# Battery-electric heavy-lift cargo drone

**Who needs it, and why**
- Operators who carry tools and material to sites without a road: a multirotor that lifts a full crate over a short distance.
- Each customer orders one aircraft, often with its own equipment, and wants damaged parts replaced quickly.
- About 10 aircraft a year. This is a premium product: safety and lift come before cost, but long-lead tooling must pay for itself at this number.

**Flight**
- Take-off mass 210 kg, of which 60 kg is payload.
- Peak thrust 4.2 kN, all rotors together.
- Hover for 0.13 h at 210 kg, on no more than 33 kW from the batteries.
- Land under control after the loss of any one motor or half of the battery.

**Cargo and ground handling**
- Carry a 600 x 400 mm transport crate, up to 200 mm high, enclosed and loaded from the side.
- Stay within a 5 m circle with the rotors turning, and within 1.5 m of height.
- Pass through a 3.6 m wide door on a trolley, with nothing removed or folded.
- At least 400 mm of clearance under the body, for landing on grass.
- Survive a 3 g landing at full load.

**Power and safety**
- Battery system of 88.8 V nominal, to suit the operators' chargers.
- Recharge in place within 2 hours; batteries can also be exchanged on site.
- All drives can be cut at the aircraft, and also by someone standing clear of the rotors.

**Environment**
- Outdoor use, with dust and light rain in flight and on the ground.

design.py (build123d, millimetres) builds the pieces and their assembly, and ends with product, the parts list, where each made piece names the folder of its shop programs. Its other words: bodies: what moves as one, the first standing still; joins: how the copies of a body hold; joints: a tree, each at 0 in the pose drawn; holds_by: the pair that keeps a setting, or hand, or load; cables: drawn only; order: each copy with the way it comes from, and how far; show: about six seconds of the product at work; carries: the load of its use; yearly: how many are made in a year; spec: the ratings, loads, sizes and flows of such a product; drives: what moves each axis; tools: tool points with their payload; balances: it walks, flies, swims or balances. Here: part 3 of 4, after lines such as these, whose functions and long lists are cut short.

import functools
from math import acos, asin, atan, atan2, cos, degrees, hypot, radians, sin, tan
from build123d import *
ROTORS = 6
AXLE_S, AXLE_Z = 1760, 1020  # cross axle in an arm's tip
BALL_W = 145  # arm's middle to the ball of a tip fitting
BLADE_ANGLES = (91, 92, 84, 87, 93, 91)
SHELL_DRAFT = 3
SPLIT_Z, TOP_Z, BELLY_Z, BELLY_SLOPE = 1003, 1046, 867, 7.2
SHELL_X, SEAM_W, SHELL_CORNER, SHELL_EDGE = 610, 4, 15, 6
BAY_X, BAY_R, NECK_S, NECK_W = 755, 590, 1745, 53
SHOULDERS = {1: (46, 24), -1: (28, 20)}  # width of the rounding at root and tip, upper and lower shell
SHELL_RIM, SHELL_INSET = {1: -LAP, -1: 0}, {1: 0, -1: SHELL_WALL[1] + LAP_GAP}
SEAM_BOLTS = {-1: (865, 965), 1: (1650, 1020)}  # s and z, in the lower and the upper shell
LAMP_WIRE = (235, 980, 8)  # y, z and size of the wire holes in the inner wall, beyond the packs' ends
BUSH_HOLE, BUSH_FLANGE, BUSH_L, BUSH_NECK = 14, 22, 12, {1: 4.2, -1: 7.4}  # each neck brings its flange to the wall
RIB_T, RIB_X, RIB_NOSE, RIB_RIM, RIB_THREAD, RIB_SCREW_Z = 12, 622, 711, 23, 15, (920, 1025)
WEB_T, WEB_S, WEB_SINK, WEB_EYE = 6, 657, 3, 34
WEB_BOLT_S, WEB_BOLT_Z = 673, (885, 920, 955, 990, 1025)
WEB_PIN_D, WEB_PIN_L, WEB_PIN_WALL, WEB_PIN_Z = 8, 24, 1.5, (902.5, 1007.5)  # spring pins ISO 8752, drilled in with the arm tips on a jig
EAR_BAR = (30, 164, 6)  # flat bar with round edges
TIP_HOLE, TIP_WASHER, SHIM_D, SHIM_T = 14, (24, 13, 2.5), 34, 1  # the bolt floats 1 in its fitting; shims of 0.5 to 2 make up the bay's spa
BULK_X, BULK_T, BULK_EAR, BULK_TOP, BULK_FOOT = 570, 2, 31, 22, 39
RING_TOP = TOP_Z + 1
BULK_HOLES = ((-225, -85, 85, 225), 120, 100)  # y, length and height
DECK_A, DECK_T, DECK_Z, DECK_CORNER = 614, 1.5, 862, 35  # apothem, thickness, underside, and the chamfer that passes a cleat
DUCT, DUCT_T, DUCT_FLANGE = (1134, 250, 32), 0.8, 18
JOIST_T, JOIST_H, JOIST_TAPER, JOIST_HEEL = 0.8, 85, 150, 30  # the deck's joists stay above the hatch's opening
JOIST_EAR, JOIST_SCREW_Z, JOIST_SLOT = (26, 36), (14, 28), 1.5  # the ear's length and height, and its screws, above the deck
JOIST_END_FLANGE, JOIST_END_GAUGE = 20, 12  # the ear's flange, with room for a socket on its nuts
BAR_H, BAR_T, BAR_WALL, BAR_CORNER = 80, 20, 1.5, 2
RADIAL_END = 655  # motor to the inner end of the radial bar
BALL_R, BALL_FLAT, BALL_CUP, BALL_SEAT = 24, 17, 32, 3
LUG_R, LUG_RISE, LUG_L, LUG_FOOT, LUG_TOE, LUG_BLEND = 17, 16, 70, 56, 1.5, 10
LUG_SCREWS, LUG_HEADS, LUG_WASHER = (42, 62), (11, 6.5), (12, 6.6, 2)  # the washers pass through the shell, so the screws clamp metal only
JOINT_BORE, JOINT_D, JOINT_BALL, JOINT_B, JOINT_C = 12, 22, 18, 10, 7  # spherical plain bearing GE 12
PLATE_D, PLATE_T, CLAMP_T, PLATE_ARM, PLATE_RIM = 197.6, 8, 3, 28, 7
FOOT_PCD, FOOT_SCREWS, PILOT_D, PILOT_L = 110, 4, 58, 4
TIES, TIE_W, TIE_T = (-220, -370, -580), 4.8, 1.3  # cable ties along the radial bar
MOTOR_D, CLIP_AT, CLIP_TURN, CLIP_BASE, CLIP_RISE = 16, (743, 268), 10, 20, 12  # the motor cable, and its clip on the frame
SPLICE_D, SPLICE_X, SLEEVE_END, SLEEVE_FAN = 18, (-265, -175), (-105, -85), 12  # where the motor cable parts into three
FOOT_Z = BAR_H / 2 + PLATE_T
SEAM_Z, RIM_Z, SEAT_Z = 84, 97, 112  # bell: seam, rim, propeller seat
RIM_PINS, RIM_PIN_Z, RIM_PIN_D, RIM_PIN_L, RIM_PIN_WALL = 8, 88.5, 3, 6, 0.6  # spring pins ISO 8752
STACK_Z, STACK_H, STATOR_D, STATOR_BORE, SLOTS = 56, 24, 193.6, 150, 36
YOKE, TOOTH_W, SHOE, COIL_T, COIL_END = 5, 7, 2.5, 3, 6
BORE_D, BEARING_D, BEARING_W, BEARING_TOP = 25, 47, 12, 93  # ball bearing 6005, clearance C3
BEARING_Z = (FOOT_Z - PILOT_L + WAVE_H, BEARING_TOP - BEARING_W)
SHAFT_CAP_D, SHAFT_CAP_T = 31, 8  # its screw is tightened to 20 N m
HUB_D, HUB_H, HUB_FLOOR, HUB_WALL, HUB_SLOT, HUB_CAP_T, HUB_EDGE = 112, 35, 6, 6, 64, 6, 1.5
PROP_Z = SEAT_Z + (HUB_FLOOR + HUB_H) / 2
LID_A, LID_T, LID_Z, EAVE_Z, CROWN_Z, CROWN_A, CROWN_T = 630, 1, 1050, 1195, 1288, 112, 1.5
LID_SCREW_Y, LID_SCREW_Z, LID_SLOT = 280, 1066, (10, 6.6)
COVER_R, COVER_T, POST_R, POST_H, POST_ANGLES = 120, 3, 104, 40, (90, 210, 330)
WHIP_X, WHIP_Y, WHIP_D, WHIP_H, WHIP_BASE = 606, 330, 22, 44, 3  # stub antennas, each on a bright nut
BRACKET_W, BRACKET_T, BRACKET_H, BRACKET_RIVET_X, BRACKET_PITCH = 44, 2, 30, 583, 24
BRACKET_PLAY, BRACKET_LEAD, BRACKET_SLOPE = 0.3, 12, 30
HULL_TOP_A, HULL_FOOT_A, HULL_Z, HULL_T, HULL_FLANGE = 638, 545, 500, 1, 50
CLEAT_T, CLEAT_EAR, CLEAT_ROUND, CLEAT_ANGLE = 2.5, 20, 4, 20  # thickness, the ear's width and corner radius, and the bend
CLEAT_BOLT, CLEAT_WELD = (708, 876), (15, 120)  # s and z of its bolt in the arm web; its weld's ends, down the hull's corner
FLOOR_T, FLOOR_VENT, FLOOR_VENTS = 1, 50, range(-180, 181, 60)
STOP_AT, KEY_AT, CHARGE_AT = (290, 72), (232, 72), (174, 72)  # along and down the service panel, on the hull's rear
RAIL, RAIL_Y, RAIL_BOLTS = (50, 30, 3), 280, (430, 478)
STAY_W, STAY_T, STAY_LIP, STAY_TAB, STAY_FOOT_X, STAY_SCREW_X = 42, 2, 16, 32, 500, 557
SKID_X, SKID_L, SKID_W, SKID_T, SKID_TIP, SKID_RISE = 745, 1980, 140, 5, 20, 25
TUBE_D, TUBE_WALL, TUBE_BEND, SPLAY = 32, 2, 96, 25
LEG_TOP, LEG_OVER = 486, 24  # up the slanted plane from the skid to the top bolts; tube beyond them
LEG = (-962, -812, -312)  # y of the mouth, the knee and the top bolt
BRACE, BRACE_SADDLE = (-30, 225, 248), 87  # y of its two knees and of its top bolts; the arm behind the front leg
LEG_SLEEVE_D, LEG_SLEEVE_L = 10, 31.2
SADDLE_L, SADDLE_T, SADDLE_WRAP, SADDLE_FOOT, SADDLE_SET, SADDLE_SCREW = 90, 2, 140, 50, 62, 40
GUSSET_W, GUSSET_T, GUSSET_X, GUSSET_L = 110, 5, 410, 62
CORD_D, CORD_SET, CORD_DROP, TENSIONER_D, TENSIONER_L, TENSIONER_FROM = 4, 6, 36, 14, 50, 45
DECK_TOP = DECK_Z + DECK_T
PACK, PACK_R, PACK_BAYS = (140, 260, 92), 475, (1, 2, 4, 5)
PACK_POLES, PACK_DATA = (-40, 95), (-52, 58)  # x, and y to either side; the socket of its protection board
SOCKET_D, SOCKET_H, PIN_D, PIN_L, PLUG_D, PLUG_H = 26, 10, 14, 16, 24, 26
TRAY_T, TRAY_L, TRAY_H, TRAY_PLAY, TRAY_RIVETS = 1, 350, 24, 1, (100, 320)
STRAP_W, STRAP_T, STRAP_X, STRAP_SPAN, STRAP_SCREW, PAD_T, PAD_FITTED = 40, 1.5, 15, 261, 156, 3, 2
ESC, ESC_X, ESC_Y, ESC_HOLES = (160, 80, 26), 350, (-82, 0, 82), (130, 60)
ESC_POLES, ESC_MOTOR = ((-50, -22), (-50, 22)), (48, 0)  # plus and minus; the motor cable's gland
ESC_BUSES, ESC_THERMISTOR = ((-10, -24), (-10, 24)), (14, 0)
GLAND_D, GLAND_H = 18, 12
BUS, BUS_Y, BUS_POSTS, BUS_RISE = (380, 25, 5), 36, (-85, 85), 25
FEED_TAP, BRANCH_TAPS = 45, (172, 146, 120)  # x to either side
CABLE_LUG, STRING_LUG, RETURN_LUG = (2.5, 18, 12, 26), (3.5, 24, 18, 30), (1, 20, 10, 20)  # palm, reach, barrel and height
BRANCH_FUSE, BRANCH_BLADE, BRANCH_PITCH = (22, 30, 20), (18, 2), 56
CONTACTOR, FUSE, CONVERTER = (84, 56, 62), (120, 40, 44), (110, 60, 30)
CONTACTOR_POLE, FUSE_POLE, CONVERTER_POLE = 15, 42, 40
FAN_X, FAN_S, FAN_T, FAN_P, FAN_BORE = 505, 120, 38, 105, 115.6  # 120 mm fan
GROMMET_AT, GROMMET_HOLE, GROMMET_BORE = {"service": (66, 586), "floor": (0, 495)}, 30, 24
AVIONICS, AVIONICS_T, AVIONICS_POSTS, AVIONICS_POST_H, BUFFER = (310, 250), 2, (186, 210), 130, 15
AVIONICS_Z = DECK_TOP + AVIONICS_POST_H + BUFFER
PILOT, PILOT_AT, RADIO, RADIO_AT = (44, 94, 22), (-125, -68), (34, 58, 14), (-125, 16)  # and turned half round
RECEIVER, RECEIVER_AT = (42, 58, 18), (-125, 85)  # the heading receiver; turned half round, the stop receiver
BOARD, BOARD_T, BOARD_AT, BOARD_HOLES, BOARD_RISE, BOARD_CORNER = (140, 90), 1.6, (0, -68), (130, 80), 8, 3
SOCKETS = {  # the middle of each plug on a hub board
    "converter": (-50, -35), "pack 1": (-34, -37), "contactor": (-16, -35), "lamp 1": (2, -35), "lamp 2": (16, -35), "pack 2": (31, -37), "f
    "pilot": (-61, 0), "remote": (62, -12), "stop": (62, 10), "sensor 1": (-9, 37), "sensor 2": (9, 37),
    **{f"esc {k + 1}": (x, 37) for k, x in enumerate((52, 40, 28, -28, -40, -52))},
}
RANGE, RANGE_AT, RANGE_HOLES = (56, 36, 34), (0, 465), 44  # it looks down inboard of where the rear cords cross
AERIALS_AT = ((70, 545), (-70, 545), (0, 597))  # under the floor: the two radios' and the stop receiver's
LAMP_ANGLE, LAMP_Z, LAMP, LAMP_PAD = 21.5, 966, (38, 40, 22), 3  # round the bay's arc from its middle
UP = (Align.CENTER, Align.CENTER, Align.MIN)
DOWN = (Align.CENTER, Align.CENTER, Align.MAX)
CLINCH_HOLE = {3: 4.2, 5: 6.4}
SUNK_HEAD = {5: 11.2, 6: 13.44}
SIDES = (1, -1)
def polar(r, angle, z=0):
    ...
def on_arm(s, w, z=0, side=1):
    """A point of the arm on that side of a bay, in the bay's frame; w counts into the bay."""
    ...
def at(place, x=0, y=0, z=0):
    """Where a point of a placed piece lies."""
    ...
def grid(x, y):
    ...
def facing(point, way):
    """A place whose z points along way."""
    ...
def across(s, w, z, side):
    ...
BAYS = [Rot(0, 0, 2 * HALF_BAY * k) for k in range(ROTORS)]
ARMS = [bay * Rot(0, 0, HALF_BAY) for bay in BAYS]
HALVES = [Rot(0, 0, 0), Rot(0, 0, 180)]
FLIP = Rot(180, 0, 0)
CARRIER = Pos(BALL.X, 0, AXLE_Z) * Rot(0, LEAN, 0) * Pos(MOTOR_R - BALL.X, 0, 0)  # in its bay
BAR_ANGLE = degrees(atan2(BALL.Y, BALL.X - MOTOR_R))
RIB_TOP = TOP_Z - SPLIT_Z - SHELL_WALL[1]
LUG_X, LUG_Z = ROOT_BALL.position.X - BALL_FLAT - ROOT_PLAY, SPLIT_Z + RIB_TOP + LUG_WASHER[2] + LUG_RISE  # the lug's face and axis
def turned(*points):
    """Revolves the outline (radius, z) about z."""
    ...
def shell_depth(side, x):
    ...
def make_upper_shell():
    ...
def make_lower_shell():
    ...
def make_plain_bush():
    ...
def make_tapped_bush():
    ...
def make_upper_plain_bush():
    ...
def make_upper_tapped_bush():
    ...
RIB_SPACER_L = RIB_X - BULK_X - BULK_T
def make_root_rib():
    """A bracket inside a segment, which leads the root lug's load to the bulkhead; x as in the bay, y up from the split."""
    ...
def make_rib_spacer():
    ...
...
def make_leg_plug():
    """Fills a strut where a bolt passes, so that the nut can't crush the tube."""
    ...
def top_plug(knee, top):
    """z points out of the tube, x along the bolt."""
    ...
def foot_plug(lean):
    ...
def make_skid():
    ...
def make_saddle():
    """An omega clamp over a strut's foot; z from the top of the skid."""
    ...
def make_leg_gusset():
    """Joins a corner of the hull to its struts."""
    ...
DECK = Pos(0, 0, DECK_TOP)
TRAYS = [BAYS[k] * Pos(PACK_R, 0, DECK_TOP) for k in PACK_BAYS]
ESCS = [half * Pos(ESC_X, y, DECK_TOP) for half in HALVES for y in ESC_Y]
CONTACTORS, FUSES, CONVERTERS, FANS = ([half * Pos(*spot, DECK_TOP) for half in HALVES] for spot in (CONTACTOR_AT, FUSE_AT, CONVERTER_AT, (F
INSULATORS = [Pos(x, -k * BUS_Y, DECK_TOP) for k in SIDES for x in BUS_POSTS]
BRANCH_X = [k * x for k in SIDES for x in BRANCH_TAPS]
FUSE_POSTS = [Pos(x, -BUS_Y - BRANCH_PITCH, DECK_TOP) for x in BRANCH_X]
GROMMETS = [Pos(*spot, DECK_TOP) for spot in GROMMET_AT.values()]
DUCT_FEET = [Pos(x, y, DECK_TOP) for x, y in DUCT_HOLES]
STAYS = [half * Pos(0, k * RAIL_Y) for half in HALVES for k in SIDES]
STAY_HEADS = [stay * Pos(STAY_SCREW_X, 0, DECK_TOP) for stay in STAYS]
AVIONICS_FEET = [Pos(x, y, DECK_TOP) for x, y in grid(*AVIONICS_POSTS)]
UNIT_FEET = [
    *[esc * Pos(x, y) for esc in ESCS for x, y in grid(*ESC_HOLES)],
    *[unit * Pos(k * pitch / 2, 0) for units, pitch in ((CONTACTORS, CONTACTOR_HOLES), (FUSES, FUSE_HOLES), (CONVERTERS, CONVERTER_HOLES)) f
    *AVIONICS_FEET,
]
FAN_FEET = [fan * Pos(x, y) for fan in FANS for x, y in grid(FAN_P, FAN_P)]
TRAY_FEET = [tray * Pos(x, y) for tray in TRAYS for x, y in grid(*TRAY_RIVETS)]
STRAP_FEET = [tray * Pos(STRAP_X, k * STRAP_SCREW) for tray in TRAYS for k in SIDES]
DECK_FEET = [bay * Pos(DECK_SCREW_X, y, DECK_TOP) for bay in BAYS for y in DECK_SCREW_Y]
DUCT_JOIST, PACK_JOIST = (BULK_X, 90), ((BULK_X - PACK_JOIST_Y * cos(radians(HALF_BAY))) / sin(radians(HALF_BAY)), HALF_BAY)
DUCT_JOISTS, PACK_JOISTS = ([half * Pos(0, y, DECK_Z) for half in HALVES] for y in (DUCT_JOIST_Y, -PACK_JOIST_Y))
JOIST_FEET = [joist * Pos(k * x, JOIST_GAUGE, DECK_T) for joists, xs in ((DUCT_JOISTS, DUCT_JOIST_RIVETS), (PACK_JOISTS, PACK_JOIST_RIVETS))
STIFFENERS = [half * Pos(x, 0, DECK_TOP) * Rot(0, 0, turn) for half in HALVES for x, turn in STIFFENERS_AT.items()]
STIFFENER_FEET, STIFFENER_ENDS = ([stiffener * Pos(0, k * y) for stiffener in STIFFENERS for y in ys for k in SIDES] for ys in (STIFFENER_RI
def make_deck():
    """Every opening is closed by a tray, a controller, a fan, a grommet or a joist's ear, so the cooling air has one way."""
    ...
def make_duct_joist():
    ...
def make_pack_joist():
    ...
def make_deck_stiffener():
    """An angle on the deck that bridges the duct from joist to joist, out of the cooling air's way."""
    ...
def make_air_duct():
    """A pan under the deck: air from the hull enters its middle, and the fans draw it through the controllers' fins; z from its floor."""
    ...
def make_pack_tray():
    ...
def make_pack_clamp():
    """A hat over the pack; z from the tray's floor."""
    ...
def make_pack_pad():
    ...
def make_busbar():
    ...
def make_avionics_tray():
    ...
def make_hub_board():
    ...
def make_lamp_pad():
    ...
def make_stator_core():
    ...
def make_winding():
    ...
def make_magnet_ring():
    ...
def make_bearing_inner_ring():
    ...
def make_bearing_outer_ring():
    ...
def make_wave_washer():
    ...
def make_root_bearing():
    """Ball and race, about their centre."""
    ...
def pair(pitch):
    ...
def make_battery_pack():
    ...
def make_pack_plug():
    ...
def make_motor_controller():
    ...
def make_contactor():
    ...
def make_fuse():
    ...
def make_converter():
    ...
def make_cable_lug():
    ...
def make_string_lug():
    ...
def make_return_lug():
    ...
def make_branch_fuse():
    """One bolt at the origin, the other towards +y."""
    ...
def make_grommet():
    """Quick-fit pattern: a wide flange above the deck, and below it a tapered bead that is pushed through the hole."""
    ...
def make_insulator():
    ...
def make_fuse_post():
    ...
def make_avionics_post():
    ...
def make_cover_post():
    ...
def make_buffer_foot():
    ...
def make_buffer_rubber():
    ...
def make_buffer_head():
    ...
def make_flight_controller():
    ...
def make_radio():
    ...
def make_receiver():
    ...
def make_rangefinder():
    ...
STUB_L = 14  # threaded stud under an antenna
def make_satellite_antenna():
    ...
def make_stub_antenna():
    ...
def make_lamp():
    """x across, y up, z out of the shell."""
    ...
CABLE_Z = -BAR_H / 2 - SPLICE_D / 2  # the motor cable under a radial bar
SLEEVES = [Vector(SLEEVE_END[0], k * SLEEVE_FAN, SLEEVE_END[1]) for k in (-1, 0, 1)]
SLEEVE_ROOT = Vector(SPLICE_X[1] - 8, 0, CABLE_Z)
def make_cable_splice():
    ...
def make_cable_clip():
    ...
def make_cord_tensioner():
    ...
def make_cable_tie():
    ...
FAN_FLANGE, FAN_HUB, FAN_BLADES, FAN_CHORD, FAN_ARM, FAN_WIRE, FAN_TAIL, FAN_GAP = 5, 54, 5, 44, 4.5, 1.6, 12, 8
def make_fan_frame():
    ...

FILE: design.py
def make_fan_rotor():
    low, high = FAN_ARM + 0.4, FAN_T - 0.5
    with BuildPart() as rotor:
        with PolarLocations((FAN_BORE + FAN_HUB) / 4 - 2, FAN_BLADES), Locations(Pos(0, 0, (low + high) / 2) * Rot(42, 0, 0)):
            Box((FAN_BORE - FAN_HUB) / 2 + 2, FAN_CHORD, 1.2)
        Cylinder(FAN_BORE / 2 - 1, FAN_T, align=UP, mode=Mode.INTERSECT)
        with Locations((0, 0, low)):
            Cylinder(FAN_HUB / 2, high - low, align=UP)
    return rotor.part


def make_fan_guard():
    with BuildPart() as guard:
        with BuildSketch():
            for r in range(round(FAN_BORE / 2), 10, -FAN_GAP):
                Circle(r)
                Circle(r - FAN_WIRE, mode=Mode.SUBTRACT)
            with PolarLocations(0, 2, 45, 180):
                Rectangle(hypot(FAN_P, FAN_P), 2 * FAN_WIRE)
            with Locations(*grid(FAN_P, FAN_P)):
                Circle(3 + FAN_WIRE)
                Circle(3, mode=Mode.SUBTRACT)
        extrude(amount=-FAN_WIRE)
    return guard.part


def make_fan_leads():
    with BuildPart() as leads:
        with BuildSketch(Plane.XZ.offset(FAN_HUB / 2)):
            with Locations((0, FAN_WIRE / 2 + 0.1)):
                SlotOverall(2 * FAN_WIRE, FAN_WIRE)
        extrude(amount=(FAN_S - FAN_HUB) / 2 + FAN_TAIL)
    return leads.part


STOP_PANEL, STOP_NUT = 2, 6
STOP_D, STOP_COLLAR, STOP_RISE, STOP_TRAVEL, STOP_THREAD, STOP_DEEP, STOP_BLOCK = 22, 11, 39, 5, 13, 47, (20, 38)
KEY_RIM, KEY_FACE, KEY_TALL, CHARGE_CAP, CHARGE_DEEP = 9, 19, 42, 22, 34


def make_stop_body():
    with BuildPart() as body:
        Cylinder(29.5 / 2, STOP_COLLAR, align=UP)
        fillet(body.edges().group_by(Axis.Z)[-1], 1.2)
        Cylinder(STOP_D / 2, STOP_THREAD, align=DOWN)
        with Locations((0, 0, STOP_COLLAR)):
            Cylinder(18.3 / 2, STOP_TRAVEL + 1, align=DOWN, mode=Mode.SUBTRACT)
    return body.part


def make_stop_head():
    with BuildPart() as head:
        with Locations((0, 0, STOP_RISE)):
            Cylinder(30 / 2, 19, align=DOWN)
            fillet(head.edges().group_by(Axis.Z)[-1], 9)
            Cylinder(18 / 2, STOP_RISE - STOP_COLLAR + 1, align=DOWN)
    return head.part


def make_panel_nut():
    with BuildPart() as nut:
        with Locations((0, 0, -STOP_PANEL)):
            Cylinder(29 / 2, STOP_NUT, align=DOWN)
        with PolarLocations(29 / 2, 12):
            Hole(1.45)
        Hole(STOP_D / 2)
    return nut.part


def make_contact_blocks():
    with BuildPart() as contacts:
        with Locations((0, 0, -STOP_THREAD)):
            Box(29.5, 29.5, 6, align=DOWN)
            Box(*STOP_BLOCK, STOP_DEEP - STOP_THREAD, align=DOWN)
    return contacts.part


def make_key_switch_body():
    with BuildPart() as body:
        Cylinder(30 / 2, KEY_RIM, align=UP)
        chamfer(body.edges().group_by(Axis.Z)[-1], 1.5)
        Cylinder(STOP_D / 2, STOP_THREAD, align=DOWN)
        with Locations((0, 0, 2)):
            Cylinder(KEY_FACE / 2 + 0.15, KEY_RIM, align=UP, mode=Mode.SUBTRACT)
    return body.part


def make_key_switch_lock():
    with BuildPart() as lock:
        with Locations((0, 0, 2)):
            Cylinder(KEY_FACE / 2, KEY_RIM - 1, align=UP)
            Box(2, 8, KEY_TALL - 12, align=UP)
        with BuildSketch(Plane.YZ), Locations((0, KEY_TALL - 10)):
            RectangleRounded(24, 20, 7)
        extrude(amount=1, both=True)
    return lock.part


def make_charging_socket():
    with BuildPart() as inlet:
        Cylinder(30 / 2, CHARGE_CAP, align=UP)  # with its cap on
        chamfer(inlet.edges().group_by(Axis.Z)[-1], 2)
        Cylinder(STOP_D / 2, STOP_THREAD, align=DOWN)
        Cylinder(STOP_D / 2 - 1.5, CHARGE_DEEP, align=DOWN)
    return inlet.part


# ================================================================ bought: fasteners
CAP_HEAD = {5: (8.5, 4), 6: (10, 5), 8: (13, 6), 12: (18, 10)}  # ISO 4762: head, key
BUTTON_HEAD = {3: (5.7, 2), 4: (7.6, 2.5), 5: (9.5, 3), 6: (10.5, 4), 8: (14, 5)}  # ISO 7380
HEXAGON = {4: 7, 5: 8, 6: 10, 8: 13, 12: 18}
HEX_HEAD = {6: 4, 8: 5.3}  # ISO 4017
LOCK_NUT = {4: (3.2, 5), 5: (4.7, 6.2), 6: (5.2, 7), 8: (6.8, 9.2)}  # ISO 10511: hexagon, whole height


def shank(d, length):
    tip = min(0.12 * d, 0.6)
    turned((0, -length), (d / 2 - tip, -length), (d / 2, tip - length), (d / 2, 0), (0, 0))


def hexagon(af, low, high, mode=Mode.ADD):
    with BuildSketch(Plane.XY.offset(low)) as section:
        RegularPolygon(af / 2, 6, major_radius=False)
    extrude(section.sketch, high - low, mode=mode)


def cap_screw(d, length):
    head, key = CAP_HEAD[d]
    with BuildPart() as screw:
        turned((0, 0), (head / 2, 0), (head / 2, 0.9 * d), (head / 2 - 0.09 * d, d), (0, d))
        hexagon(key, 0.45 * d, d, Mode.SUBTRACT)
        shank(d, length)
    return screw.part


def button_screw(d, length):
    (head, key), high = BUTTON_HEAD[d], 0.55 * d
    with BuildPart() as screw:
        turned((0, 0), (head / 2, 0), (head / 2, 0.15 * high), (0.45 * head, 0.4 * high), (0.6 * key, high), (0, high))
        hexagon(key, 0.4 * high, high, Mode.SUBTRACT)
        shank(d, length)
    return screw.part


def sunk_screw(d, length):
    head = SUNK_HEAD[d] / 2
    with BuildPart() as screw:
        turned((0, -head), (head, 0), (0, 0))
        shank(d, length)
        hexagon(d - 2, -0.44 * d, 0, Mode.SUBTRACT)
    return screw.part


def hex_bolt(d, length):
    with BuildPart() as bolt:
        hexagon(HEXAGON[d], 0, HEX_HEAD[d])
        shank(d, length)
    return bolt.part


def lock_nut(d):
    with BuildPart() as nut:
        hexagon(HEXAGON[d], 0, LOCK_NUT[d][0])
        Cylinder(0.45 * HEXAGON[d], LOCK_NUT[d][1], align=UP)
        Hole(d / 2)
    return nut.part


def thin_nut(d):
    with BuildPart() as nut:
        hexagon(HEXAGON[d], 0, d / 2)
        Hole(d / 2)
    return nut.part


def rivet(grip):
    with BuildPart() as body:
        with BuildSketch(Plane.XZ):
            with BuildLine():
                RadiusArc((0, 2.4), (3.5, 0), 3.75)
                Polyline((3.5, 0), (2, 0), (2, -grip), (3.5, -grip))
                RadiusArc((3.5, -grip), (0, -grip - 2.4), 3.75)
                Line((0, -grip - 2.4), (0, 2.4))
            make_face()
        revolve(axis=Axis.Z)
    return body.part


def spring_pin(d, length, wall):
    with BuildPart() as pin:
        Cylinder(d / 2, length, align=DOWN)
        chamfer(pin.edges().filter_by(GeomType.CIRCLE), wall / 2)
        Hole(d / 2 - wall)
        Box(0.4, d, length, align=(Align.CENTER, Align.MAX, Align.MAX), mode=Mode.SUBTRACT)
    return pin.part


def make_clinch_nut():
    with BuildPart() as nut:
        Cylinder(8.7 / 2, 2, align=UP)
        Cylinder(CLINCH_HOLE[5] / 2, 0.9, align=DOWN)
        Hole(5 / 2)
    return nut.part


def make_board_standoff():
    with BuildPart() as post:
        Cylinder(CLINCH_HOLE[3] / 2, BOARD_RISE, align=UP)
        Hole(3 / 2)
    return post.part


THUMB_L = 6


def make_thumb_screw():
    with BuildPart() as screw:
        turned((0, 0), (5, 0), (5, 7.5), (9.5, 7.5), (10, 8), (10, 11), (9.5, 11.5), (0, 11.5))
        shank(5, THUMB_L)
    return screw.part


def make_fan_screw():
    with BuildPart() as screw:
        turned((0, -9.5), (0.55, -9.5), (2.75, -5.1), (2.75, 0), (5.2, 0), (5.2, 2.6), (3.5, 4.5), (0, 4.5))
        with Locations((0, 0, 4.5)), PolarLocations(0, 2, angular_range=180):
            Box(5.5, 1.2, 2.4, align=DOWN, mode=Mode.SUBTRACT)
    return screw.part


STUD_L = 50


def make_tip_stud():
    with BuildPart() as stud:
        shank(12, STUD_L)
        hexagon(6, -8, 0, Mode.SUBTRACT)
    return stud.part


# ================================================================ where the pieces sit
SEGMENTS = [bay * Pos(0, 0, SPLIT_Z) for bay in BAYS]
SEAMS = {hand: [bay * across(s, WEB_T / 2, z, hand) for bay in BAYS for s, z in SEAM_BOLTS.values()] for hand in SIDES}
AXLES = [bay * across(AXLE_S, 0, AXLE_Z, hand) for bay in BAYS for hand in SIDES]
WEB_GRIP = WEB_T + 2 * (BULK_T + EAR_BAR[2])

WEB_BOLTS = [bay * across(WEB_BOLT_S, WEB_GRIP / 2, z, 1) for bay in BAYS for z in WEB_BOLT_Z]
CLEAT_SEATS = [bay * across(CLEAT_BOLT[0], WEB_T / 2 + CLEAT_T, CLEAT_BOLT[1], 1) for bay in BAYS]
WEB_PINS = [bay * across(WEB_BOLT_S, WEB_PIN_L / 2, z, 1) for bay in BAYS for z in WEB_PIN_Z]
EAR_BARS = [bay * Plane(on_arm(WEB_BOLT_S, WEB_T / 2 + BULK_T, EAR_BAR_Z, hand), x_dir=on_arm(1, 0, 0, hand), z_dir=on_arm(0, 1, 0, hand)).location for bay in BAYS for hand in SIDES]
LUGS = [bay * Plane((LUG_X, 0, LUG_Z), x_dir=(0, 1, 0), z_dir=(1, 0, 0)).location for bay in BAYS]
LUG_SEATS = [bay * Pos(LUG_X - x, 0, LUG_Z + LUG_R - LUG_HEADS[1]) for bay in BAYS for x in LUG_SCREWS]
LUG_WASHERS = [bay * Pos(LUG_X - x, 0, SPLIT_Z + RIB_TOP) for bay in BAYS for x in LUG_SCREWS]
RIB_SEATS = [bay * facing((BULK_X, 0, z), (-1, 0, 0)) for bay in BAYS for z in RIB_SCREW_Z]
JOIST_ENDS = [joist * Pos(k * reach, 0, DECK_T) * Rot(0, 0, k * (angle - 90)) * Pos(k * BULK_T, JOIST_END_GAUGE) * Rot(0, k * 90, 0)
              for joists, (reach, angle) in ((DUCT_JOISTS, DUCT_JOIST), (PACK_JOISTS, PACK_JOIST)) for joist in joists for k in SIDES]
JOIST_SEATS = [Pos(0, 0, z) * end for end in JOIST_ENDS for z in JOIST_SCREW_Z]
ROOT_BEARINGS = [bay * ROOT_PLACE * ROOT_SOCKET.location * Pos(0, 0, -JOINT_B / 2) for bay in BAYS]
CARRIERS = [bay * CARRIER for bay in BAYS]
HUBS = [carrier * Rot(0, 0, angle) for carrier, angle in zip(CARRIERS, BLADE_ANGLES)]
CLAMP_SEATS = [carrier * Pos(hole) * Pos(0, 0, -BAR_H / 2 - CLAMP_T) * FLIP for carrier in CARRIERS for hole in CLAMP_SCREWS]
FOOT_SEATS = [carrier * Pos(hole) * Pos(0, 0, BAR_H / 2) * FLIP for carrier in CARRIERS for hole in FOOT_HOLES]
CAPS = [hub * Pos(0, 0, BEARING_Z[0] - SHAFT_CAP_T) for hub in HUBS]
RIM_PIN_SEATS = [hub * spot * Pos(0, 0, -0.3) for hub in HUBS for spot in RIM_PIN_SPOTS]
HUB_SEATS = [hub * Pos(hole) * Pos(0, 0, SEAT_Z + HUB_H + HUB_CAP_T) for hub in HUBS for hole in HUB_HOLES]

BRACKET_FEET = [half * Pos(BRACKET_RIVET_X, hand * LID_SCREW_Y + k * BRACKET_PITCH / 2, RING_TOP + BRACKET_T) for half in HALVES for hand in SIDES for k in SIDES]
LID_SEATS = [half * facing((LID_A, hand * LID_SCREW_Y, LID_SCREW_Z), (1, 0, 0)) for half in HALVES for hand in SIDES]
CROWN = Pos(0, 0, CROWN_Z + CROWN_T)
ANTENNAS = [HALVES[1] * place for place in WHIPS]

SERVICE_BAY, HATCH_BAY = 1, 2
SERVICE_FACE, HATCH_FACE = (BAYS[k] * HULL_FACE.location for k in (SERVICE_BAY, HATCH_BAY))
STOP, KEY, CHARGE = (SERVICE_FACE * Pos(*spot) * FLIP for spot in (STOP_AT, KEY_AT, CHARGE_AT))
ON_PANEL = Pos(0, 0, STOP_PANEL - HULL_T)
AERIALS = [Pos(x, y, HULL_Z - FLOOR_T) * FLIP for x, y in AERIALS_AT]
RAIL_SEATS = [Pos(x, y, STAY_Z + STAY_T) for x, y in RAIL_HOLES]
TRUSSES = [half * TRUSS.location for half in HALVES]
OTHER_HAND = Rot(0, 180, 0)
LEGS = [(truss * (OTHER_HAND if lean < 0 else Pos()), lean) for truss in TRUSSES for lean in SIDES]
BRACES = [LEGS[0], LEGS[3]]  # both saddles lie at the same y
STRUT_SEATS = [truss * Pos(k * y, LEG_TOP, TUBE_D / 2) for truss in TRUSSES for y in (LEG[2], BRACE[2]) for k in SIDES]
LEG_PLUGS = [leg * plug for leg, lean in LEGS for plug in (foot_plug(lean), top_plug(*LEG[1:]))] + [brace * top_plug(*arm) for brace, _ in BRACES for arm in BRACE_ARMS]
CORD_EYES = [leg * eye.location for leg, lean in LEGS for eye in cord_eyes(lean)]  # foot and top of each leg
LEG_SLEEVES = [eye * Pos(0, 0, -LEG_SLEEVE_L / 2) for eye in CORD_EYES] + [Pos(hand * SKID_X, BRACE_SADDLE, SKID_T) for hand in SIDES]
SADDLE_SEATS = [Pos(hand * SKID_X, y, SKID_T) for hand in SIDES for y in SADDLES]
SADDLE_FEET = [saddle * Pos(k * SADDLE_SCREW, 0) for saddle in SADDLE_SEATS for k in SIDES]
UNDER_SKID = Pos(0, 0, -SKID_T) * FLIP
CORDS = [(CORD_EYES[2 * k + 1], CORD_EYES[2 * (len(LEGS) - 1 - k)]) for k in range(len(LEGS))]  # a leg's top, and the foot of the leg opposite
CORD_ENDS = [[at(eye, z=TUBE_D / 2 + CORD_D) for eye in cord] for cord in CORDS]
TENSIONERS = [facing(top, foot - top) * Pos(0, 0, TENSIONER_FROM) for top, foot in CORD_ENDS]

UNDER_DECK = Pos(0, 0, -DECK_T) * FLIP
PACKS = [tray * Pos(0, 0, TRAY_T) for tray in TRAYS]
PLUGS = [pack * Pos(PACK_POLES[0], k * PACK_POLES[1], PACK[2] + SOCKET_H) for pack in PACKS for k in SIDES]  # plus, minus
BUS_TOP = DECK_TOP + BUS_RISE + BUS[2]
BAR_SEATS = [Pos(0, -k * BUS_Y, BUS_TOP) * Rot(0, 0, 90 + 90 * k) for k in SIDES]  # plus bar, minus bar; y points away from the other
FUSE_SEATS, MINUS_SEATS = ([Pos(x, 0) * seat for x in BRANCH_X] for seat in BAR_SEATS)
PLUS_SEATS = [seat * Pos(0, BRANCH_PITCH, BRANCH_BLADE[1]) for seat in FUSE_SEATS]
STRING_SEATS = [Pos(-k * FEED_TAP, 0) * seat for seat in BAR_SEATS for k in SIDES]
RETURN_SEATS = [*(seat * Pos(0, 0, STRING_LUG[0]) * Rot(0, 0, 180) for seat in STRING_SEATS[2:]), BAR_SEATS[1]]  # each converter's minus, on its own string's lug; the charger's minus
LUG_PLACES = [*PLUS_SEATS, *MINUS_SEATS]
# each bolt through a bar, and how thick the lugs or the blade under its head are
STACKS = ((FUSE_SEATS, BRANCH_BLADE[1]), (STRING_SEATS[:2], STRING_LUG[0]), (STRING_SEATS[2:], STRING_LUG[0] + RETURN_LUG[0]), (MINUS_SEATS, CABLE_LUG[0]), (RETURN_SEATS[2:], RETURN_LUG[0]))
TERMINALS = [(seat, t) for seats, t in STACKS for seat in seats]
FAN_TOPS = [fan * Pos(0, 0, FAN_T) * Rot(0, 0, 180) * FLIP for fan in FANS]  # they blow upward
SHELF = Pos(0, 0, AVIONICS_Z + AVIONICS_T)
BUFFERS = [foot * Pos(0, 0, AVIONICS_POST_H) for foot in AVIONICS_FEET]
PILOTS, RADIOS, (HEADING, REMOTE) = ([SHELF * half * Pos(*spot) for half in HALVES] for spot in (PILOT_AT, RADIO_AT, RECEIVER_AT))
HUB_BOARDS = [SHELF * half * Pos(*BOARD_AT, BOARD_RISE - AVIONICS_T) for half in HALVES]
BOARD_FEET = [board * Pos(x, y) for board in HUB_BOARDS for x, y in grid(*BOARD_HOLES)]
FINDER = Pos(*RANGE_AT, HULL_Z)
CLIP_BAYS = {5: 1, 1: -1, 2: 1, 4: -1}  # bay, and the side that its motor cable comes from
CLIPS = {k: BAYS[k] * Pos(CLIP_AT[0], hand * CLIP_AT[1], TOP_Z) * Rot(0, 0, -hand * CLIP_TURN) for k, hand in CLIP_BAYS.items()}


def lamp_place(hand):
    """On the lower shell's bay wall, z out of it."""
    width, draft = SHOULDERS[-1][0], tan(radians(SHELL_DRAFT))
    high = shell_depth(-1, BAY_X + BAY_R * (1 - cos(radians(LAMP_ANGLE))))
    a = asin((SPLIT_Z - LAMP_Z) / high)
    radius = BAY_R + SHELL_INSET[-1] + width * (1 - cos(a)) + (SPLIT_Z - LAMP_Z) * draft
    lean = degrees(atan(width / high * tan(a) + draft))
    return Pos(BAY_X + BAY_R, 0, LAMP_Z) * Rot(0, 0, -hand * LAMP_ANGLE) * Pos(-radius, 0, 0) * Rot(0, lean, 0) * Plane.YZ.location


LAMP_BAYS = ((4, 1), (5, -1), (1, 1), (2, -1))  # bay and side: the front arm's two, the rear arm's two
LAMPS = [BAYS[k] * lamp_place(hand) for k, hand in LAMP_BAYS]


def spread(places, piece):
    return [place * piece for place in places]


def shifted(places, z, turn=Pos()):
    return [place * Pos(0, 0, z) * turn for place in places]


if __name__ == "__main__":
    hull_panel_sheet, ball_ring, race_ring, clinch_nut, thumb_screw = make_hull_panel(), make_bearing_inner_ring(), make_bearing_outer_ring(), make_clinch_nut(), make_thumb_screw()
    panel_nut, contact_blocks, stub_antenna, receiver = make_panel_nut(), make_contact_blocks(), make_stub_antenna(), make_receiver()
    assembly = Compound(children=[
        *spread([bay for k, bay in enumerate(BAYS) if k not in (SERVICE_BAY, HATCH_BAY)], hull_panel_sheet),  # Hull panel
        BAYS[SERVICE_BAY] * make_service_panel(),  # Service panel-1
        BAYS[HATCH_BAY] * make_hatch_panel(),  # Hatch panel-1
        Pos(0, 0, HULL_Z) * make_hull_floor(),  # Hull floor-1
        HATCH_FACE * Pos(0, 0, -HULL_T) * make_cargo_hatch(),  # Cargo hatch-1
        *spread([HATCH_FACE * Pos(x, y, HULL_T) for x, y in HATCH_SCREWS], clinch_nut),  # Hatch nut
        *spread([HATCH_FACE * Pos(x, y, -HULL_T) * FLIP for x, y in HATCH_SCREWS], thumb_screw),  # Hatch screw
        *spread([Pos(0, k * RAIL_Y, HULL_Z) for k in SIDES], make_payload_rail()),  # Payload rail
        *spread(ARMS, make_corner_cleat()),  # Corner cleat
        *spread(STAYS, make_leg_gusset()),  # Leg gusset
        *spread(STAYS, make_hull_stay()),  # Hull stay
        *spread(shifted(STAY_HEADS, -DECK_T - STAY_T, FLIP), clinch_nut),  # Stay nut
        *spread(STAY_HEADS, cap_screw(5, 10)),  # Stay screw
        *spread(RAIL_SEATS, hex_bolt(8, 25)),  # Rail bolt
        *spread(shifted(RAIL_SEATS, -STAY_T - RAIL[2] - FLOOR_T - GUSSET_T, FLIP), lock_nut(8)),  # Rail nut
        *spread(AERIALS, stub_antenna),  # Radio antenna
        *spread(shifted(AERIALS, -FLOOR_T, FLIP), thin_nut(6)),  # Radio antenna nut
        FINDER * make_rangefinder(),  # Rangefinder-1
        *spread([FINDER * Pos(x, y, -FLOOR_T) * FLIP for x, y in pair(RANGE_HOLES)], button_screw(4, 8)),  # Rangefinder screw
        *spread([Pos(k * SKID_X, 0) for k in SIDES], make_skid()),  # Skid
        *spread(TRUSSES, make_right_leg()),  # Right leg
        *spread(shifted(TRUSSES, 0, OTHER_HAND), make_left_leg()),  # Left leg
        TRUSSES[0] * make_right_brace(),  # Right brace-1
        TRUSSES[1] * OTHER_HAND * make_left_brace(),  # Left brace-1
        *spread(LEG_PLUGS, make_leg_plug()),  # Leg plug
        *spread(LEG_SLEEVES, make_leg_sleeve()),  # Leg sleeve
        *spread(TENSIONERS, make_cord_tensioner()),  # Cord tensioner
        *spread(SADDLE_SEATS, make_saddle()),  # Saddle
        *spread(shifted(SADDLE_FEET, 0, UNDER_SKID), sunk_screw(5, 16)),  # Saddle screw
        *spread(shifted(SADDLE_FEET, SADDLE_T), lock_nut(5)),  # Saddle nut
        *spread(shifted(SADDLE_SEATS, 0, UNDER_SKID), sunk_screw(6, 50)),  # Foot bolt
        *spread(shifted(SADDLE_SEATS, TUBE_D + SADDLE_T), lock_nut(6)),  # Foot nut
        *spread(STRUT_SEATS, hex_bolt(8, 50)),  # Leg bolt
        *spread(shifted(STRUT_SEATS, -TUBE_D - GUSSET_T, FLIP), lock_nut(8)),  # Leg nut
        DECK * make_deck(),  # Deck-1
        *spread(DUCT_JOISTS, make_duct_joist()),  # Duct joist
        *spread(PACK_JOISTS, make_pack_joist()),  # Pack joist
        *spread(STIFFENERS, make_deck_stiffener()),  # Deck stiffener
        *spread(JOIST_FEET, rivet(DECK_T + JOIST_T)),  # Joist rivet
        *spread(shifted(STIFFENER_FEET, 0, UNDER_DECK), rivet(DECK_T + JOIST_T)),  # Stiffener rivet
        *spread(shifted(STIFFENER_ENDS, JOIST_T), rivet(DECK_T + 2 * JOIST_T)),  # Stiffener end rivet
        *spread(JOIST_SEATS, button_screw(4, 10)),  # Joist screw
        *spread(shifted(JOIST_SEATS, -BULK_T - JOIST_T, FLIP), lock_nut(4)),  # Joist nut
        Pos(0, 0, DECK_Z - DUCT[2]) * make_air_duct(),  # Air duct-1
        *spread(DUCT_FEET, clinch_nut),  # Duct nut
        *spread(shifted(DUCT_FEET, -DECK_T - DUCT_T, FLIP), button_screw(5, 8)),  # Duct screw
        *spread(GROMMETS, make_grommet()),  # Grommet
        *spread(shifted(DECK_FEET, -DECK_T - HULL_T, FLIP), clinch_nut),  # Deck nut
        *spread(shifted(DECK_FEET, BULK_T), cap_screw(5, 10)),  # Deck screw
        *spread(TRAYS, make_pack_tray()),  # Pack tray
        *spread(shifted(TRAY_FEET, TRAY_T), rivet(TRAY_T + DECK_T)),  # Tray rivet
        *spread(shifted(STRAP_FEET, 0, FLIP), clinch_nut),  # Tray nut
        *spread(PACKS, make_battery_pack()),  # Battery pack
        *spread(PLUGS, make_pack_plug()),  # Pack plug
        *spread([pack * Pos(STRAP_X, 0) for pack in PACKS], make_pack_clamp()),  # Pack clamp
        *spread([pack * Pos(STRAP_X, 0, PACK[2] + PAD_FITTED) for pack in PACKS], make_pack_pad()),  # Pack pad
        *spread(shifted(STRAP_FEET, TRAY_T + STRAP_T), thumb_screw),  # Pack screw
        *spread(ESCS, make_motor_controller()),  # Motor controller
        *spread(CONTACTORS, make_contactor()),  # Contactor
        *spread(FUSES, make_fuse()),  # Fuse
        *spread(CONVERTERS, make_converter()),  # Converter
        *spread(AVIONICS_FEET, make_avionics_post()),  # Avionics post
        *spread(shifted(UNIT_FEET, 0, UNDER_DECK), button_screw(4, 8)),  # Unit screw
        *spread(INSULATORS, make_insulator()),  # Insulator
        *spread(shifted(INSULATORS, 0, UNDER_DECK), button_screw(6, 10)),  # Insulator screw
        *spread([Pos(0, -k * BUS_Y, DECK_TOP + BUS_RISE) for k in SIDES], make_busbar()),  # Busbar
        *spread(shifted(INSULATORS, BUS_RISE + BUS[2]), button_screw(6, 12)),  # Busbar screw
        *spread(shifted(FUSE_POSTS, 0, Rot(0, 0, 90)), make_fuse_post()),  # Fuse post
        *spread(shifted(FUSE_POSTS, 0, UNDER_DECK), button_screw(8, 12)),  # Fuse post screw
        *spread(FUSE_SEATS, make_branch_fuse()),  # Branch fuse
        *spread(LUG_PLACES, make_cable_lug()),  # Cable lug
        *spread(STRING_SEATS, make_string_lug()),  # String lug
        *spread(RETURN_SEATS, make_return_lug()),  # Return lug
        *spread(shifted(PLUS_SEATS, CABLE_LUG[0]), hex_bolt(8, 16)),  # Fuse bolt
        *spread([seat * Pos(0, 0, t) for seat, t in TERMINALS], hex_bolt(8, 20)),  # Terminal bolt
        *spread([seat * Pos(0, 0, -BUS[2]) * FLIP for seat, _ in TERMINALS], lock_nut(8)),  # Terminal nut
        *spread(FAN_TOPS, make_fan_frame()),  # Fan frame
        *spread(FAN_TOPS, make_fan_rotor()),  # Fan rotor
        *spread(FAN_TOPS, make_fan_leads()),  # Fan leads
        *spread(FAN_TOPS, make_fan_guard()),  # Fan guard
        *spread(shifted(FAN_FEET, 0, UNDER_DECK) + shifted(FAN_FEET, FAN_T + FAN_WIRE), make_fan_screw()),  # Fan screw
        *spread(BUFFERS, make_buffer_foot()),  # Buffer foot
        *spread(BUFFERS, make_buffer_rubber()),  # Buffer rubber
        *spread(BUFFERS, make_buffer_head()),  # Buffer head
        Pos(0, 0, AVIONICS_Z) * make_avionics_tray(),  # Avionics tray-1
        *spread(shifted(BUFFERS, BUFFER + AVIONICS_T), button_screw(4, 5)),  # Buffer screw
        *spread(PILOTS, make_flight_controller()),  # Flight controller
        *spread(RADIOS, make_radio()),  # Radio
        HEADING * receiver,  # Heading receiver-1
        REMOTE * receiver,  # Stop receiver-1
        *spread(shifted(BOARD_FEET, -BOARD_RISE), make_board_standoff()),  # Board standoff
        *spread(HUB_BOARDS, make_hub_board()),  # Hub board
        *spread(shifted(BOARD_FEET, BOARD_T), button_screw(3, 6)),  # Board screw
        *spread(BAYS, make_bulkhead()),  # Bulkhead
        *spread([arm * Rot(90, 0, 0) * Pos(0, 0, -WEB_T / 2) for arm in ARMS], make_arm_web()),  # Arm web
        *spread(EAR_BARS, make_ear_bar()),  # Ear bar
        *spread(WEB_PINS, spring_pin(WEB_PIN_D, WEB_PIN_L, WEB_PIN_WALL)),  # Web pin
        *spread(WEB_BOLTS, cap_screw(6, 35)),  # Web bolt
        *spread(shifted(WEB_BOLTS, -WEB_GRIP, FLIP), lock_nut(6)),  # Web nut
        *spread(CLEAT_SEATS, hex_bolt(6, 16)),  # Cleat bolt
        *spread(shifted(CLEAT_SEATS, -CLEAT_T - WEB_T, FLIP), lock_nut(6)),  # Cleat nut
        *spread(SEGMENTS, make_upper_shell()),  # Upper shell
        *spread(SEGMENTS, make_lower_shell()),  # Lower shell
        *spread([segment * Rot(90, 0, 0) * Pos(0, 0, -RIB_T / 2) for segment in SEGMENTS], make_root_rib()),  # Root rib
        *spread(shifted(RIB_SEATS, -BULK_T - RIB_SPACER_L / 2), make_rib_spacer()),  # Rib spacer
        *spread(RIB_SEATS, cap_screw(6, 65)),  # Rib screw
        *spread(SEAMS[1][::2], make_plain_bush()),  # Plain bush
        *spread(SEAMS[-1][::2], make_tapped_bush()),  # Tapped bush
        *spread(SEAMS[1][1::2], make_upper_plain_bush()),  # Upper plain bush
        *spread(SEAMS[-1][1::2], make_upper_tapped_bush()),  # Upper tapped bush
        *spread(shifted(SEAMS[1], BUSH_L), cap_screw(6, 30)),  # Seam screw
        *spread(shifted(AXLES, WEB_T / 2), make_tip_sleeve()),  # Tip sleeve
        *spread(shifted(AXLES[::2], -STUD_L / 2, FLIP), make_tip_stud()),  # Tip stud
        *spread(shifted(AXLES, WEB_T / 2 + TIP_SLEEVE_L), make_tip_shim()),  # Tip shim
        *spread(shifted(AXLES, BALL_W + BALL_SEAT), washer(*TIP_WASHER)),  # Tip washer
        *spread(shifted(AXLES, BALL_W + BALL_SEAT + TIP_WASHER[2]), cap_screw(12, 45)),  # Tip bolt
        *spread(LUG_WASHERS, make_lug_washer()),  # Lug washer
        *spread(LUGS, make_root_lug()),  # Root lug
        *spread(LUGS, make_root_pin()),  # Root pin
        *spread(LUG_SEATS, cap_screw(6, 40)),  # Lug screw
        *spread(LAMPS, make_lamp_pad()),  # Lamp pad
        *spread(shifted(LAMPS, LAMP_PAD), make_lamp()),  # Lamp
        *spread(CLIPS.values(), make_cable_clip()),  # Cable clip
        *spread([carrier * Rot(0, 0, hand * BAR_ANGLE) for carrier in CARRIERS for hand in SIDES], make_side_bar()),  # Side bar
        *spread(shifted(CARRIERS, 0, HALVES[1]), make_radial_bar()),  # Radial bar
        *spread([carrier * Pos(hole) for carrier in CARRIERS for hole in CLAMP_SCREWS], make_bar_sleeve()),  # Bar sleeve
        *spread([bay * tip_place(1) for bay in BAYS], make_left_tip_fitting()),  # Left tip fitting
        *spread([bay * tip_place(-1) for bay in BAYS], make_right_tip_fitting()),  # Right tip fitting
        *spread([bay * ROOT_PLACE for bay in BAYS], make_root_fitting()),  # Root fitting
        *spread(ROOT_BEARINGS, make_root_bearing()),  # Root bearing
        *spread(CARRIERS, make_motor_ring()),  # Motor ring
        *spread(shifted(CARRIERS, FOOT_Z), make_motor_plate()),  # Motor plate
        *spread(shifted(CARRIERS, -BAR_H / 2 - CLAMP_T), make_clamp_plate()),  # Clamp plate
        *spread(CLAMP_SEATS, cap_screw(6, 90)),  # Clamp screw
        *spread(CARRIERS, make_cable_splice()),  # Cable splice
        *spread([carrier * Pos(x, 0) for carrier in CARRIERS for x in TIES], make_cable_tie()),  # Cable tie
        *spread(CARRIERS, make_stator_carrier()),  # Stator carrier
        *spread(FOOT_SEATS, cap_screw(5, 16)),  # Motor screw
        *spread(CARRIERS, make_stator_core()),  # Stator core
        *spread(CARRIERS, make_winding()),  # Stator winding
        *spread([carrier * Pos(0, 0, z) for carrier in CARRIERS for z in BEARING_Z], race_ring),  # Bearing outer ring
        *spread([hub * Pos(0, 0, z) for hub in HUBS for z in BEARING_Z], ball_ring),  # Bearing inner ring
        *spread(shifted(CARRIERS, FOOT_Z - PILOT_L), make_wave_washer()),  # Wave washer
        *spread(shifted(HUBS, BEARING_Z[0] + BEARING_W), make_inner_spacer()),  # Inner spacer
        *spread(HUBS, make_motor_shaft()),  # Motor shaft
        *spread(CAPS, make_shaft_cap()),  # Shaft cap
        *spread(shifted(CAPS, 0, FLIP), cap_screw(8, 25)),  # Shaft screw
        *spread(HUBS, make_rotor_bell()),  # Rotor bell
        *spread(HUBS, make_flux_ring()),  # Flux ring
        *spread(RIM_PIN_SEATS, spring_pin(RIM_PIN_D, RIM_PIN_L, RIM_PIN_WALL)),  # Rim pin
        *spread(HUBS, make_magnet_ring()),  # Magnet ring
        *spread(shifted(HUBS, SEAT_Z), make_hub_cup()),  # Hub cup
        *spread(shifted(HUBS[::2], PROP_Z), make_propeller()),  # Propeller
        *spread(shifted(HUBS[1::2], PROP_Z), make_clockwise_propeller()),  # Clockwise propeller
        *spread(shifted(HUBS, SEAT_Z + HUB_H), make_hub_cap()),  # Hub cap
        *spread(HUB_SEATS, hex_bolt(6, 55)),  # Propeller bolt
        *spread([half * Pos(0, hand * LID_SCREW_Y) for half in HALVES for hand in SIDES], make_lid_bracket()),  # Lid bracket
        *spread(BRACKET_FEET, rivet(BRACKET_T + BULK_T)),  # Bracket rivet

        *spread(shifted(LID_SEATS, -LID_T - BRACKET_PLAY - BRACKET_T, FLIP), clinch_nut),  # Bracket nut
        *spread([BAYS[k] * Pos(LID_A, 0, TOP_Z) for k in PACK_BAYS], make_lid_gasket()),  # Lid gasket
        make_right_lid_half(),  # Right lid half-1
        HALVES[1] * make_left_lid_half(),  # Left lid half-1
        Pos(0, 0, CROWN_Z) * make_crown(),  # Crown-1
        *spread(HALVES, make_hood()),  # Hood
        *spread(LID_SEATS, button_screw(5, 8)),  # Lid screw
        CROWN * make_satellite_antenna(),  # Satellite antenna-1
        CROWN * Pos(0, 0, -CROWN_T) * FLIP * thin_nut(12),  # Satellite antenna nut-1
        *spread([CROWN * Pos(post) for post in POSTS], make_cover_post()),  # Cover post
        CROWN * Pos(0, 0, POST_H) * make_antenna_cover(),  # Antenna cover-1
        *spread([CROWN * Pos(post) * end for end in (Pos(0, 0, -CROWN_T) * FLIP, Pos(0, 0, POST_H + COVER_T)) for post in POSTS], cap_screw(5, 10)),  # Post screw
        *spread(shifted(ANTENNAS, WHIP_BASE), stub_antenna),  # Stub antenna
        *spread(shifted(ANTENNAS, -LID_T, FLIP) + ANTENNAS, thin_nut(6)),  # Stub antenna nut
        STOP * make_stop_body(),  # Stop button body-1
        STOP * make_stop_head(),  # Stop button head-1
        STOP * ON_PANEL * panel_nut,  # Stop button nut-1
        STOP * contact_blocks,  # Stop button contacts-1
        KEY * make_key_switch_body(),  # Key switch body-1
        KEY * make_key_switch_lock(),  # Key switch lock-1
        KEY * ON_PANEL * panel_nut,  # Key switch nut-1
        KEY * contact_blocks,  # Key switch contacts-1
        CHARGE * make_charging_socket(),  # Charging socket-1
        CHARGE * ON_PANEL * panel_nut,  # Charging socket nut-1
        SERVICE_FACE * Pos(*KEY_AT, HULL_T) * make_switch_guard(),  # Switch guard-1
        *spread([SERVICE_FACE * Pos(x, y) * FLIP for x, y in GUARD_RIVETS], rivet(2 * HULL_T)),  # Guard rivet
    ])


# ================================================================ cables
def xyz(vector):
    return [round(v, 4) for v in Vector(vector)]


def upward(place):
    return at(place, z=1) - place.position


def cable(d, finish, *corners):
    """Straight runs from corner to corner, bent on 6 diameters, or on less where a run is short."""
    ways = [(b - a).normalized() for a, b in zip(corners, corners[1:])]
    runs = [(b - a).length for a, b in zip(corners, corners[1:])]
    turns = [0, *(tan(radians(a.get_angle(b)) / 2) for a, b in zip(ways, ways[1:])), 0]
    through = [(corners[0], ways[0])]
    for k in range(1, len(corners) - 1):
        radius = min(6 * d, *(0.96 * runs[i] / (turns[i] + turns[i + 1]) for i in (k - 1, k)))
        through += [(corners[k] - ways[k - 1] * radius * turns[k], ways[k - 1]), (corners[k] + ways[k] * radius * turns[k], ways[k])]
    return {"d": d, "finish": finish, "through": [["airframe", xyz(p), xyz(way)] for p, way in (*through, (corners[-1], ways[-1]))]}


def level(point, z):
    return Vector(point.X, point.Y, z)


def arch(d, finish, start, end, z, *via):
    """Up from one terminal, across at height z, and down into the other."""
    return cable(d, finish, start, level(start, z), *(Vector(x, y, z) for x, y in via), level(end, z), end)


def pole(unit, size, x, y=0):
    return at(unit, x, y, size[2] + GLAND_H)


def top_of(unit, size, x=0, y=0):
    return at(unit, x, y, size[2])


def socket(k, name):
    return at(HUB_BOARDS[k], *SOCKETS[name], BOARD_T)


def barrel(seat, lug=CABLE_LUG):
    return at(seat, 0, lug[1], lug[3])


def layer(n):
    """The small cables cross above the avionics, 5 apart."""
    return SIGNAL_Z + 5 * n


PHASE_D, STRING_D, BRANCH_D, CHARGE_D, SIGNAL_D, THIN_D, CONDUIT_D = 8, 15, 11, 5, 4, 3, 18
POLARITY = ("red rubber", "black rubber")
BRANCH_Z, FEED_Z, STRING_Z, SIGNAL_Z, CROSSING_Z = BUS_TOP + 72, BUS_TOP + 96, TOP_Z + 4, TOP_Z + 26, TOP_Z + CLIP_RISE
ESC_BAYS = (5, 0, 1, 2, 3, 4)  # the bay that each controller drives
ESC_HANDS = [CLIP_BAYS.get(bay, 1) for bay in ESC_BAYS]
STRINGS = [[PACK_BAYS.index(bay) for bay in bays] for bays in ((4, 5), (1, 2))]  # the packs at the minus and at the plus end


def motor_cable(k):
    half, y, bay, hand = HALVES[k // 3], ESC_Y[k % 3], BAYS[ESC_BAYS[k]], ESC_HANDS[k]
    gland = pole(ESCS[k], ESC, *ESC_MOTOR)
    if y:
        over = [at(half, 690, y, CROSSING_Z), at(half, 765, -hand * 335, CROSSING_Z), *(at(CLIPS[ESC_BAYS[k]], 0, hand * run, CLIP_RISE) for run in (204, -80))]
    else:
        over = [at(half, 600, y, CROSSING_Z), at(half, 690, hand * 70, CROSSING_Z)]
    carrier = CARRIERS[ESC_BAYS[k]]
    return cable(MOTOR_D, "orange rubber", gland, level(gland, CROSSING_Z), *over, at(bay, 790, hand * 110, CROSSING_Z), at(carrier, -RADIAL_END - 5, 0, CABLE_Z - 12), at(carrier, TIES[2] - 8, 0, CABLE_Z), at(carrier, SPLICE_X[0], 0, CABLE_Z))


def phase_lead(carrier, k):
    start, end = SLEEVES[k], polar(STATOR_BORE / 2 + 10, 19 + 6 * k, STACK_Z - COIL_END - 0.5)
    low = start + (start - SLEEVE_ROOT).normalized() * 36
    return cable(PHASE_D, "#8a3520 rubber", *(at(carrier, *p) for p in (start, low, level(end, low.Z), end)))


def thermistor_cable(k):
    """Under the segment, along the outside of the bulkhead, and in past the pack's end."""
    bay, carrier, hand = BAYS[ESC_BAYS[k]], CARRIERS[ESC_BAYS[k]], -ESC_HANDS[k]
    start, beside, gap = polar(STATOR_BORE / 2 + 10, hand * 150, STACK_Z - COIL_END - 0.5), (hand * 9, -BAR_H / 2 - 2.2), DECK_TOP + 2.2
    along = [start, level(start, -70), (-150, hand * 24, -60), (-190, *beside), (TIES[2] - 20, *beside)]
    window, channel, z = -hand * BULK_HOLES[0][-1 if ESC_BAYS[k] in PACK_BAYS else -2], BULK_X + 20, 945
    under = [(852, hand * 14, 925), (770, hand * 30, 880), (DECK_A + 2, hand * 30, gap), (channel, hand * 30, 895), (channel, -hand * 30, 895), (channel, window, z), (BULK_X - 60, window, z)]
    end = pole(ESCS[k], ESC, *ESC_THERMISTOR)
    return cable(SIGNAL_D, "white rubber", *(at(carrier, *p) for p in along), *(at(bay, *p) for p in under), level(end, z), end)


def lamp_cable(k):
    """Through the segment, and in past the pack's end."""
    (bay, hand), (s, z), (y, high, _) = LAMP_BAYS[k], SEAM_BOLTS[-1], LAMP_WIRE
    lamp, end = lamp_place(hand), socket(k // 2, f"lamp {k % 2 + 1}")
    inside = [at(lamp, hand * LAMP[0] / 2, 0, LAMP_PAD + 3), at(lamp, hand * LAMP[0], 0, LAMP_PAD + 3), on_arm(s, 182, z, hand), on_arm(s, 120, z, hand), (SHELL_X + 40, hand * y, high), (BULK_X - 70, hand * y, high), (PACK_R - 20, hand * y, layer(0))]
    return cable(THIN_D, "black rubber", *(at(BAYS[bay], *p) for p in inside), level(end, layer(0)), end)


def string_cables(k):
    """Two packs in series, through fuse and contactor to the plus bar; plus and minus run side by side where they can."""
    half = HALVES[k]
    (link, minus), (plus, back) = ([at(PLUGS[2 * pack + i], z=PLUG_H) for i in (0, 1)] for pack in STRINGS[k])
    fuse, contactor = ([pole(units[k], size, i * x) for i in SIDES] for units, size, x in ((FUSES, FUSE, FUSE_POLE), (CONTACTORS, CONTACTOR, CONTACTOR_POLE)))
    bars = [barrel(STRING_SEATS[2 * bar + k], STRING_LUG) for bar in (0, 1)]
    past = ([], [(0, 60)])[k], ([(-74, -60), (-74, 0)], [])[k]  # the lead to the far bar passes the near bar's lug
    return [
        arch(STRING_D, POLARITY[1], back, link, STRING_Z),
        arch(STRING_D, POLARITY[0], plus, fuse[0], STRING_Z),
        arch(STRING_D, POLARITY[0], fuse[1], contactor[0], FEED_Z + 4),
        arch(STRING_D, POLARITY[0], contactor[1], bars[0], FEED_Z + 4, *past[0]),
        cable(STRING_D, POLARITY[1], minus, level(minus, STRING_Z), at(half, -190, -290, STRING_Z), at(half, -70, -190, FEED_Z), *(Vector(x, y, FEED_Z) for x, y in past[1]), level(bars[1], FEED_Z), bars[1]),
    ]


def controller_cables(k):
    """Plus from the controller's own fuse, minus from the bar, each to the same pole on all six; a bus cable from either hub board."""
    side, row = k // 3, round(ESCS[k].position.Y / ESC_Y[-1]) + 1  # rows count from the plus bar's side
    lugs = (PLUS_SEATS[3 * side + row], MINUS_SEATS[3 * side + 2 - row])
    power = [arch(BRANCH_D, POLARITY[i], barrel(lugs[i]), pole(ESCS[k], ESC, *ESC_POLES[i]), BRANCH_Z + 14 * i) for i in (0, 1)]
    return power + [arch(THIN_D, "grey rubber", socket(i, f"esc {(k + 3 * i) % ROTORS + 1}"), pole(ESCS[k], ESC, *ESC_BUSES[i]), layer(1 + i)) for i in (0, 1)]


def channel_cables(k):
    """What hangs on one hub board: only the stop receiver and the heading receiver are shared with the other."""
    half, pilot, fan = HALVES[k], PILOTS[k], FAN_TOPS[k]
    tail, bend, plug = at(fan, 0, -FAN_S / 2 - FAN_TAIL, FAN_WIRE / 2), at(fan, 0, -FAN_S - FAN_TAIL, FAN_WIRE / 2), socket(k, "fan")
    packs = [arch(THIN_D, "grey rubber", pole(PACKS[pack], PACK, *PACK_DATA), socket(k, f"pack {i + 1}"), layer(1)) for i, pack in enumerate(STRINGS[k])]
    return packs + [
        arch(SIGNAL_D, POLARITY[1], barrel(RETURN_SEATS[k], RETURN_LUG), pole(CONVERTERS[k], CONVERTER, CONVERTER_POLE), BRANCH_Z - 12),
        arch(SIGNAL_D, "grey rubber", top_of(CONVERTERS[k], CONVERTER), socket(k, "converter"), layer(0)),
        arch(SIGNAL_D, "grey rubber", top_of(CONTACTORS[k], CONTACTOR, 0, 18), socket(k, "contactor"), layer(2)),
        cable(THIN_D, "grey rubber", tail, bend, level(bend, layer(0)), level(plug, layer(0)), plug),
        arch(SIGNAL_D, "grey rubber", socket(k, "pilot"), top_of(pilot, PILOT, 10, -32), layer(-3)),
        arch(THIN_D, "grey rubber", top_of(pilot, PILOT, -10, 34), top_of(RADIOS[k], RADIO, -10, -16), layer(-3)),
        arch(THIN_D, "grey rubber", top_of(REMOTE, RECEIVER, 10, -14 * SIDES[k]), socket(k, "remote"), layer(3 * k)),
        arch(THIN_D, "grey rubber", top_of(HEADING, RECEIVER, 10, -14 * SIDES[k]), socket(k, "sensor 1"), layer(4)),
    ]


def lid_cables():
    """Each has a plug at its lower end and a slack loop, so the lid can be raised and unplugged."""
    ends = [(at(antenna, z=WHIP_BASE - STUB_L), upward(antenna), top_of(HEADING, RECEIVER, -10, -14 * k)) for antenna, k in zip(ANTENNAS, SIDES)]
    ends.append((at(CROWN, z=-STUB_L), upward(CROWN), socket(0, "sensor 2")))
    return [cable(THIN_D, "black rubber", start, start - way * 40, Vector(-260, start.Y * 1.3 - 60, layer(15)), level(end, layer(15)), end) for start, way, end in ends]


def through_deck(d, finish, below, grommet, lane, z, *ends):
    """From its corners in the hull up through a grommet, in one of three by three lanes, between the packs, and down to its last corners."""
    offset = Vector(lane % 3 - 1, lane // 3 - 1) * 6
    hole, gap = Vector(*GROMMET_AT[grommet]) + offset, Vector(0, PACK_R - 60) + offset
    return cable(d, finish, *below, level(hole, below[-1].Z), level(hole, z), level(gap, z), level(ends[0], z), *ends)


def service_cables():
    """The key switch has a pole in each converter's feed, and the stop button a contact in each hub board's coil circuit."""
    minus, low = barrel(RETURN_SEATS[-1], RETURN_LUG), BRANCH_Z - 12
    leads = [(CHARGE_D, POLARITY[1], CHARGE, (0, 5, -CHARGE_DEEP), Vector(-20, AVIONICS[1] / 2 + 25, low), level(minus, low), minus)]
    for k, hand in enumerate(SIDES):
        taps = [top_of(FUSES[k], FUSE, x) for x in (-12, 12)]
        leads += [
            (CHARGE_D, POLARITY[0], CHARGE, (hand * 5, -4, -CHARGE_DEEP), taps[0]),
            (THIN_D, POLARITY[0], KEY, (hand * 5, 12, -STOP_DEEP), taps[1]),
            (THIN_D, POLARITY[0], KEY, (hand * 5, -12, -STOP_DEEP), pole(CONVERTERS[k], CONVERTER, -CONVERTER_POLE)),
            (THIN_D, "grey rubber", STOP, (hand * 5, 0, -STOP_DEEP), socket(k, "stop")),
        ]
    return [through_deck(d, finish, [at(unit, *spot), at(unit, *spot[:2], spot[2] - 18)], "service", lane, layer(5 + lane), *ends) for lane, (d, finish, unit, spot, *ends) in enumerate(leads)]
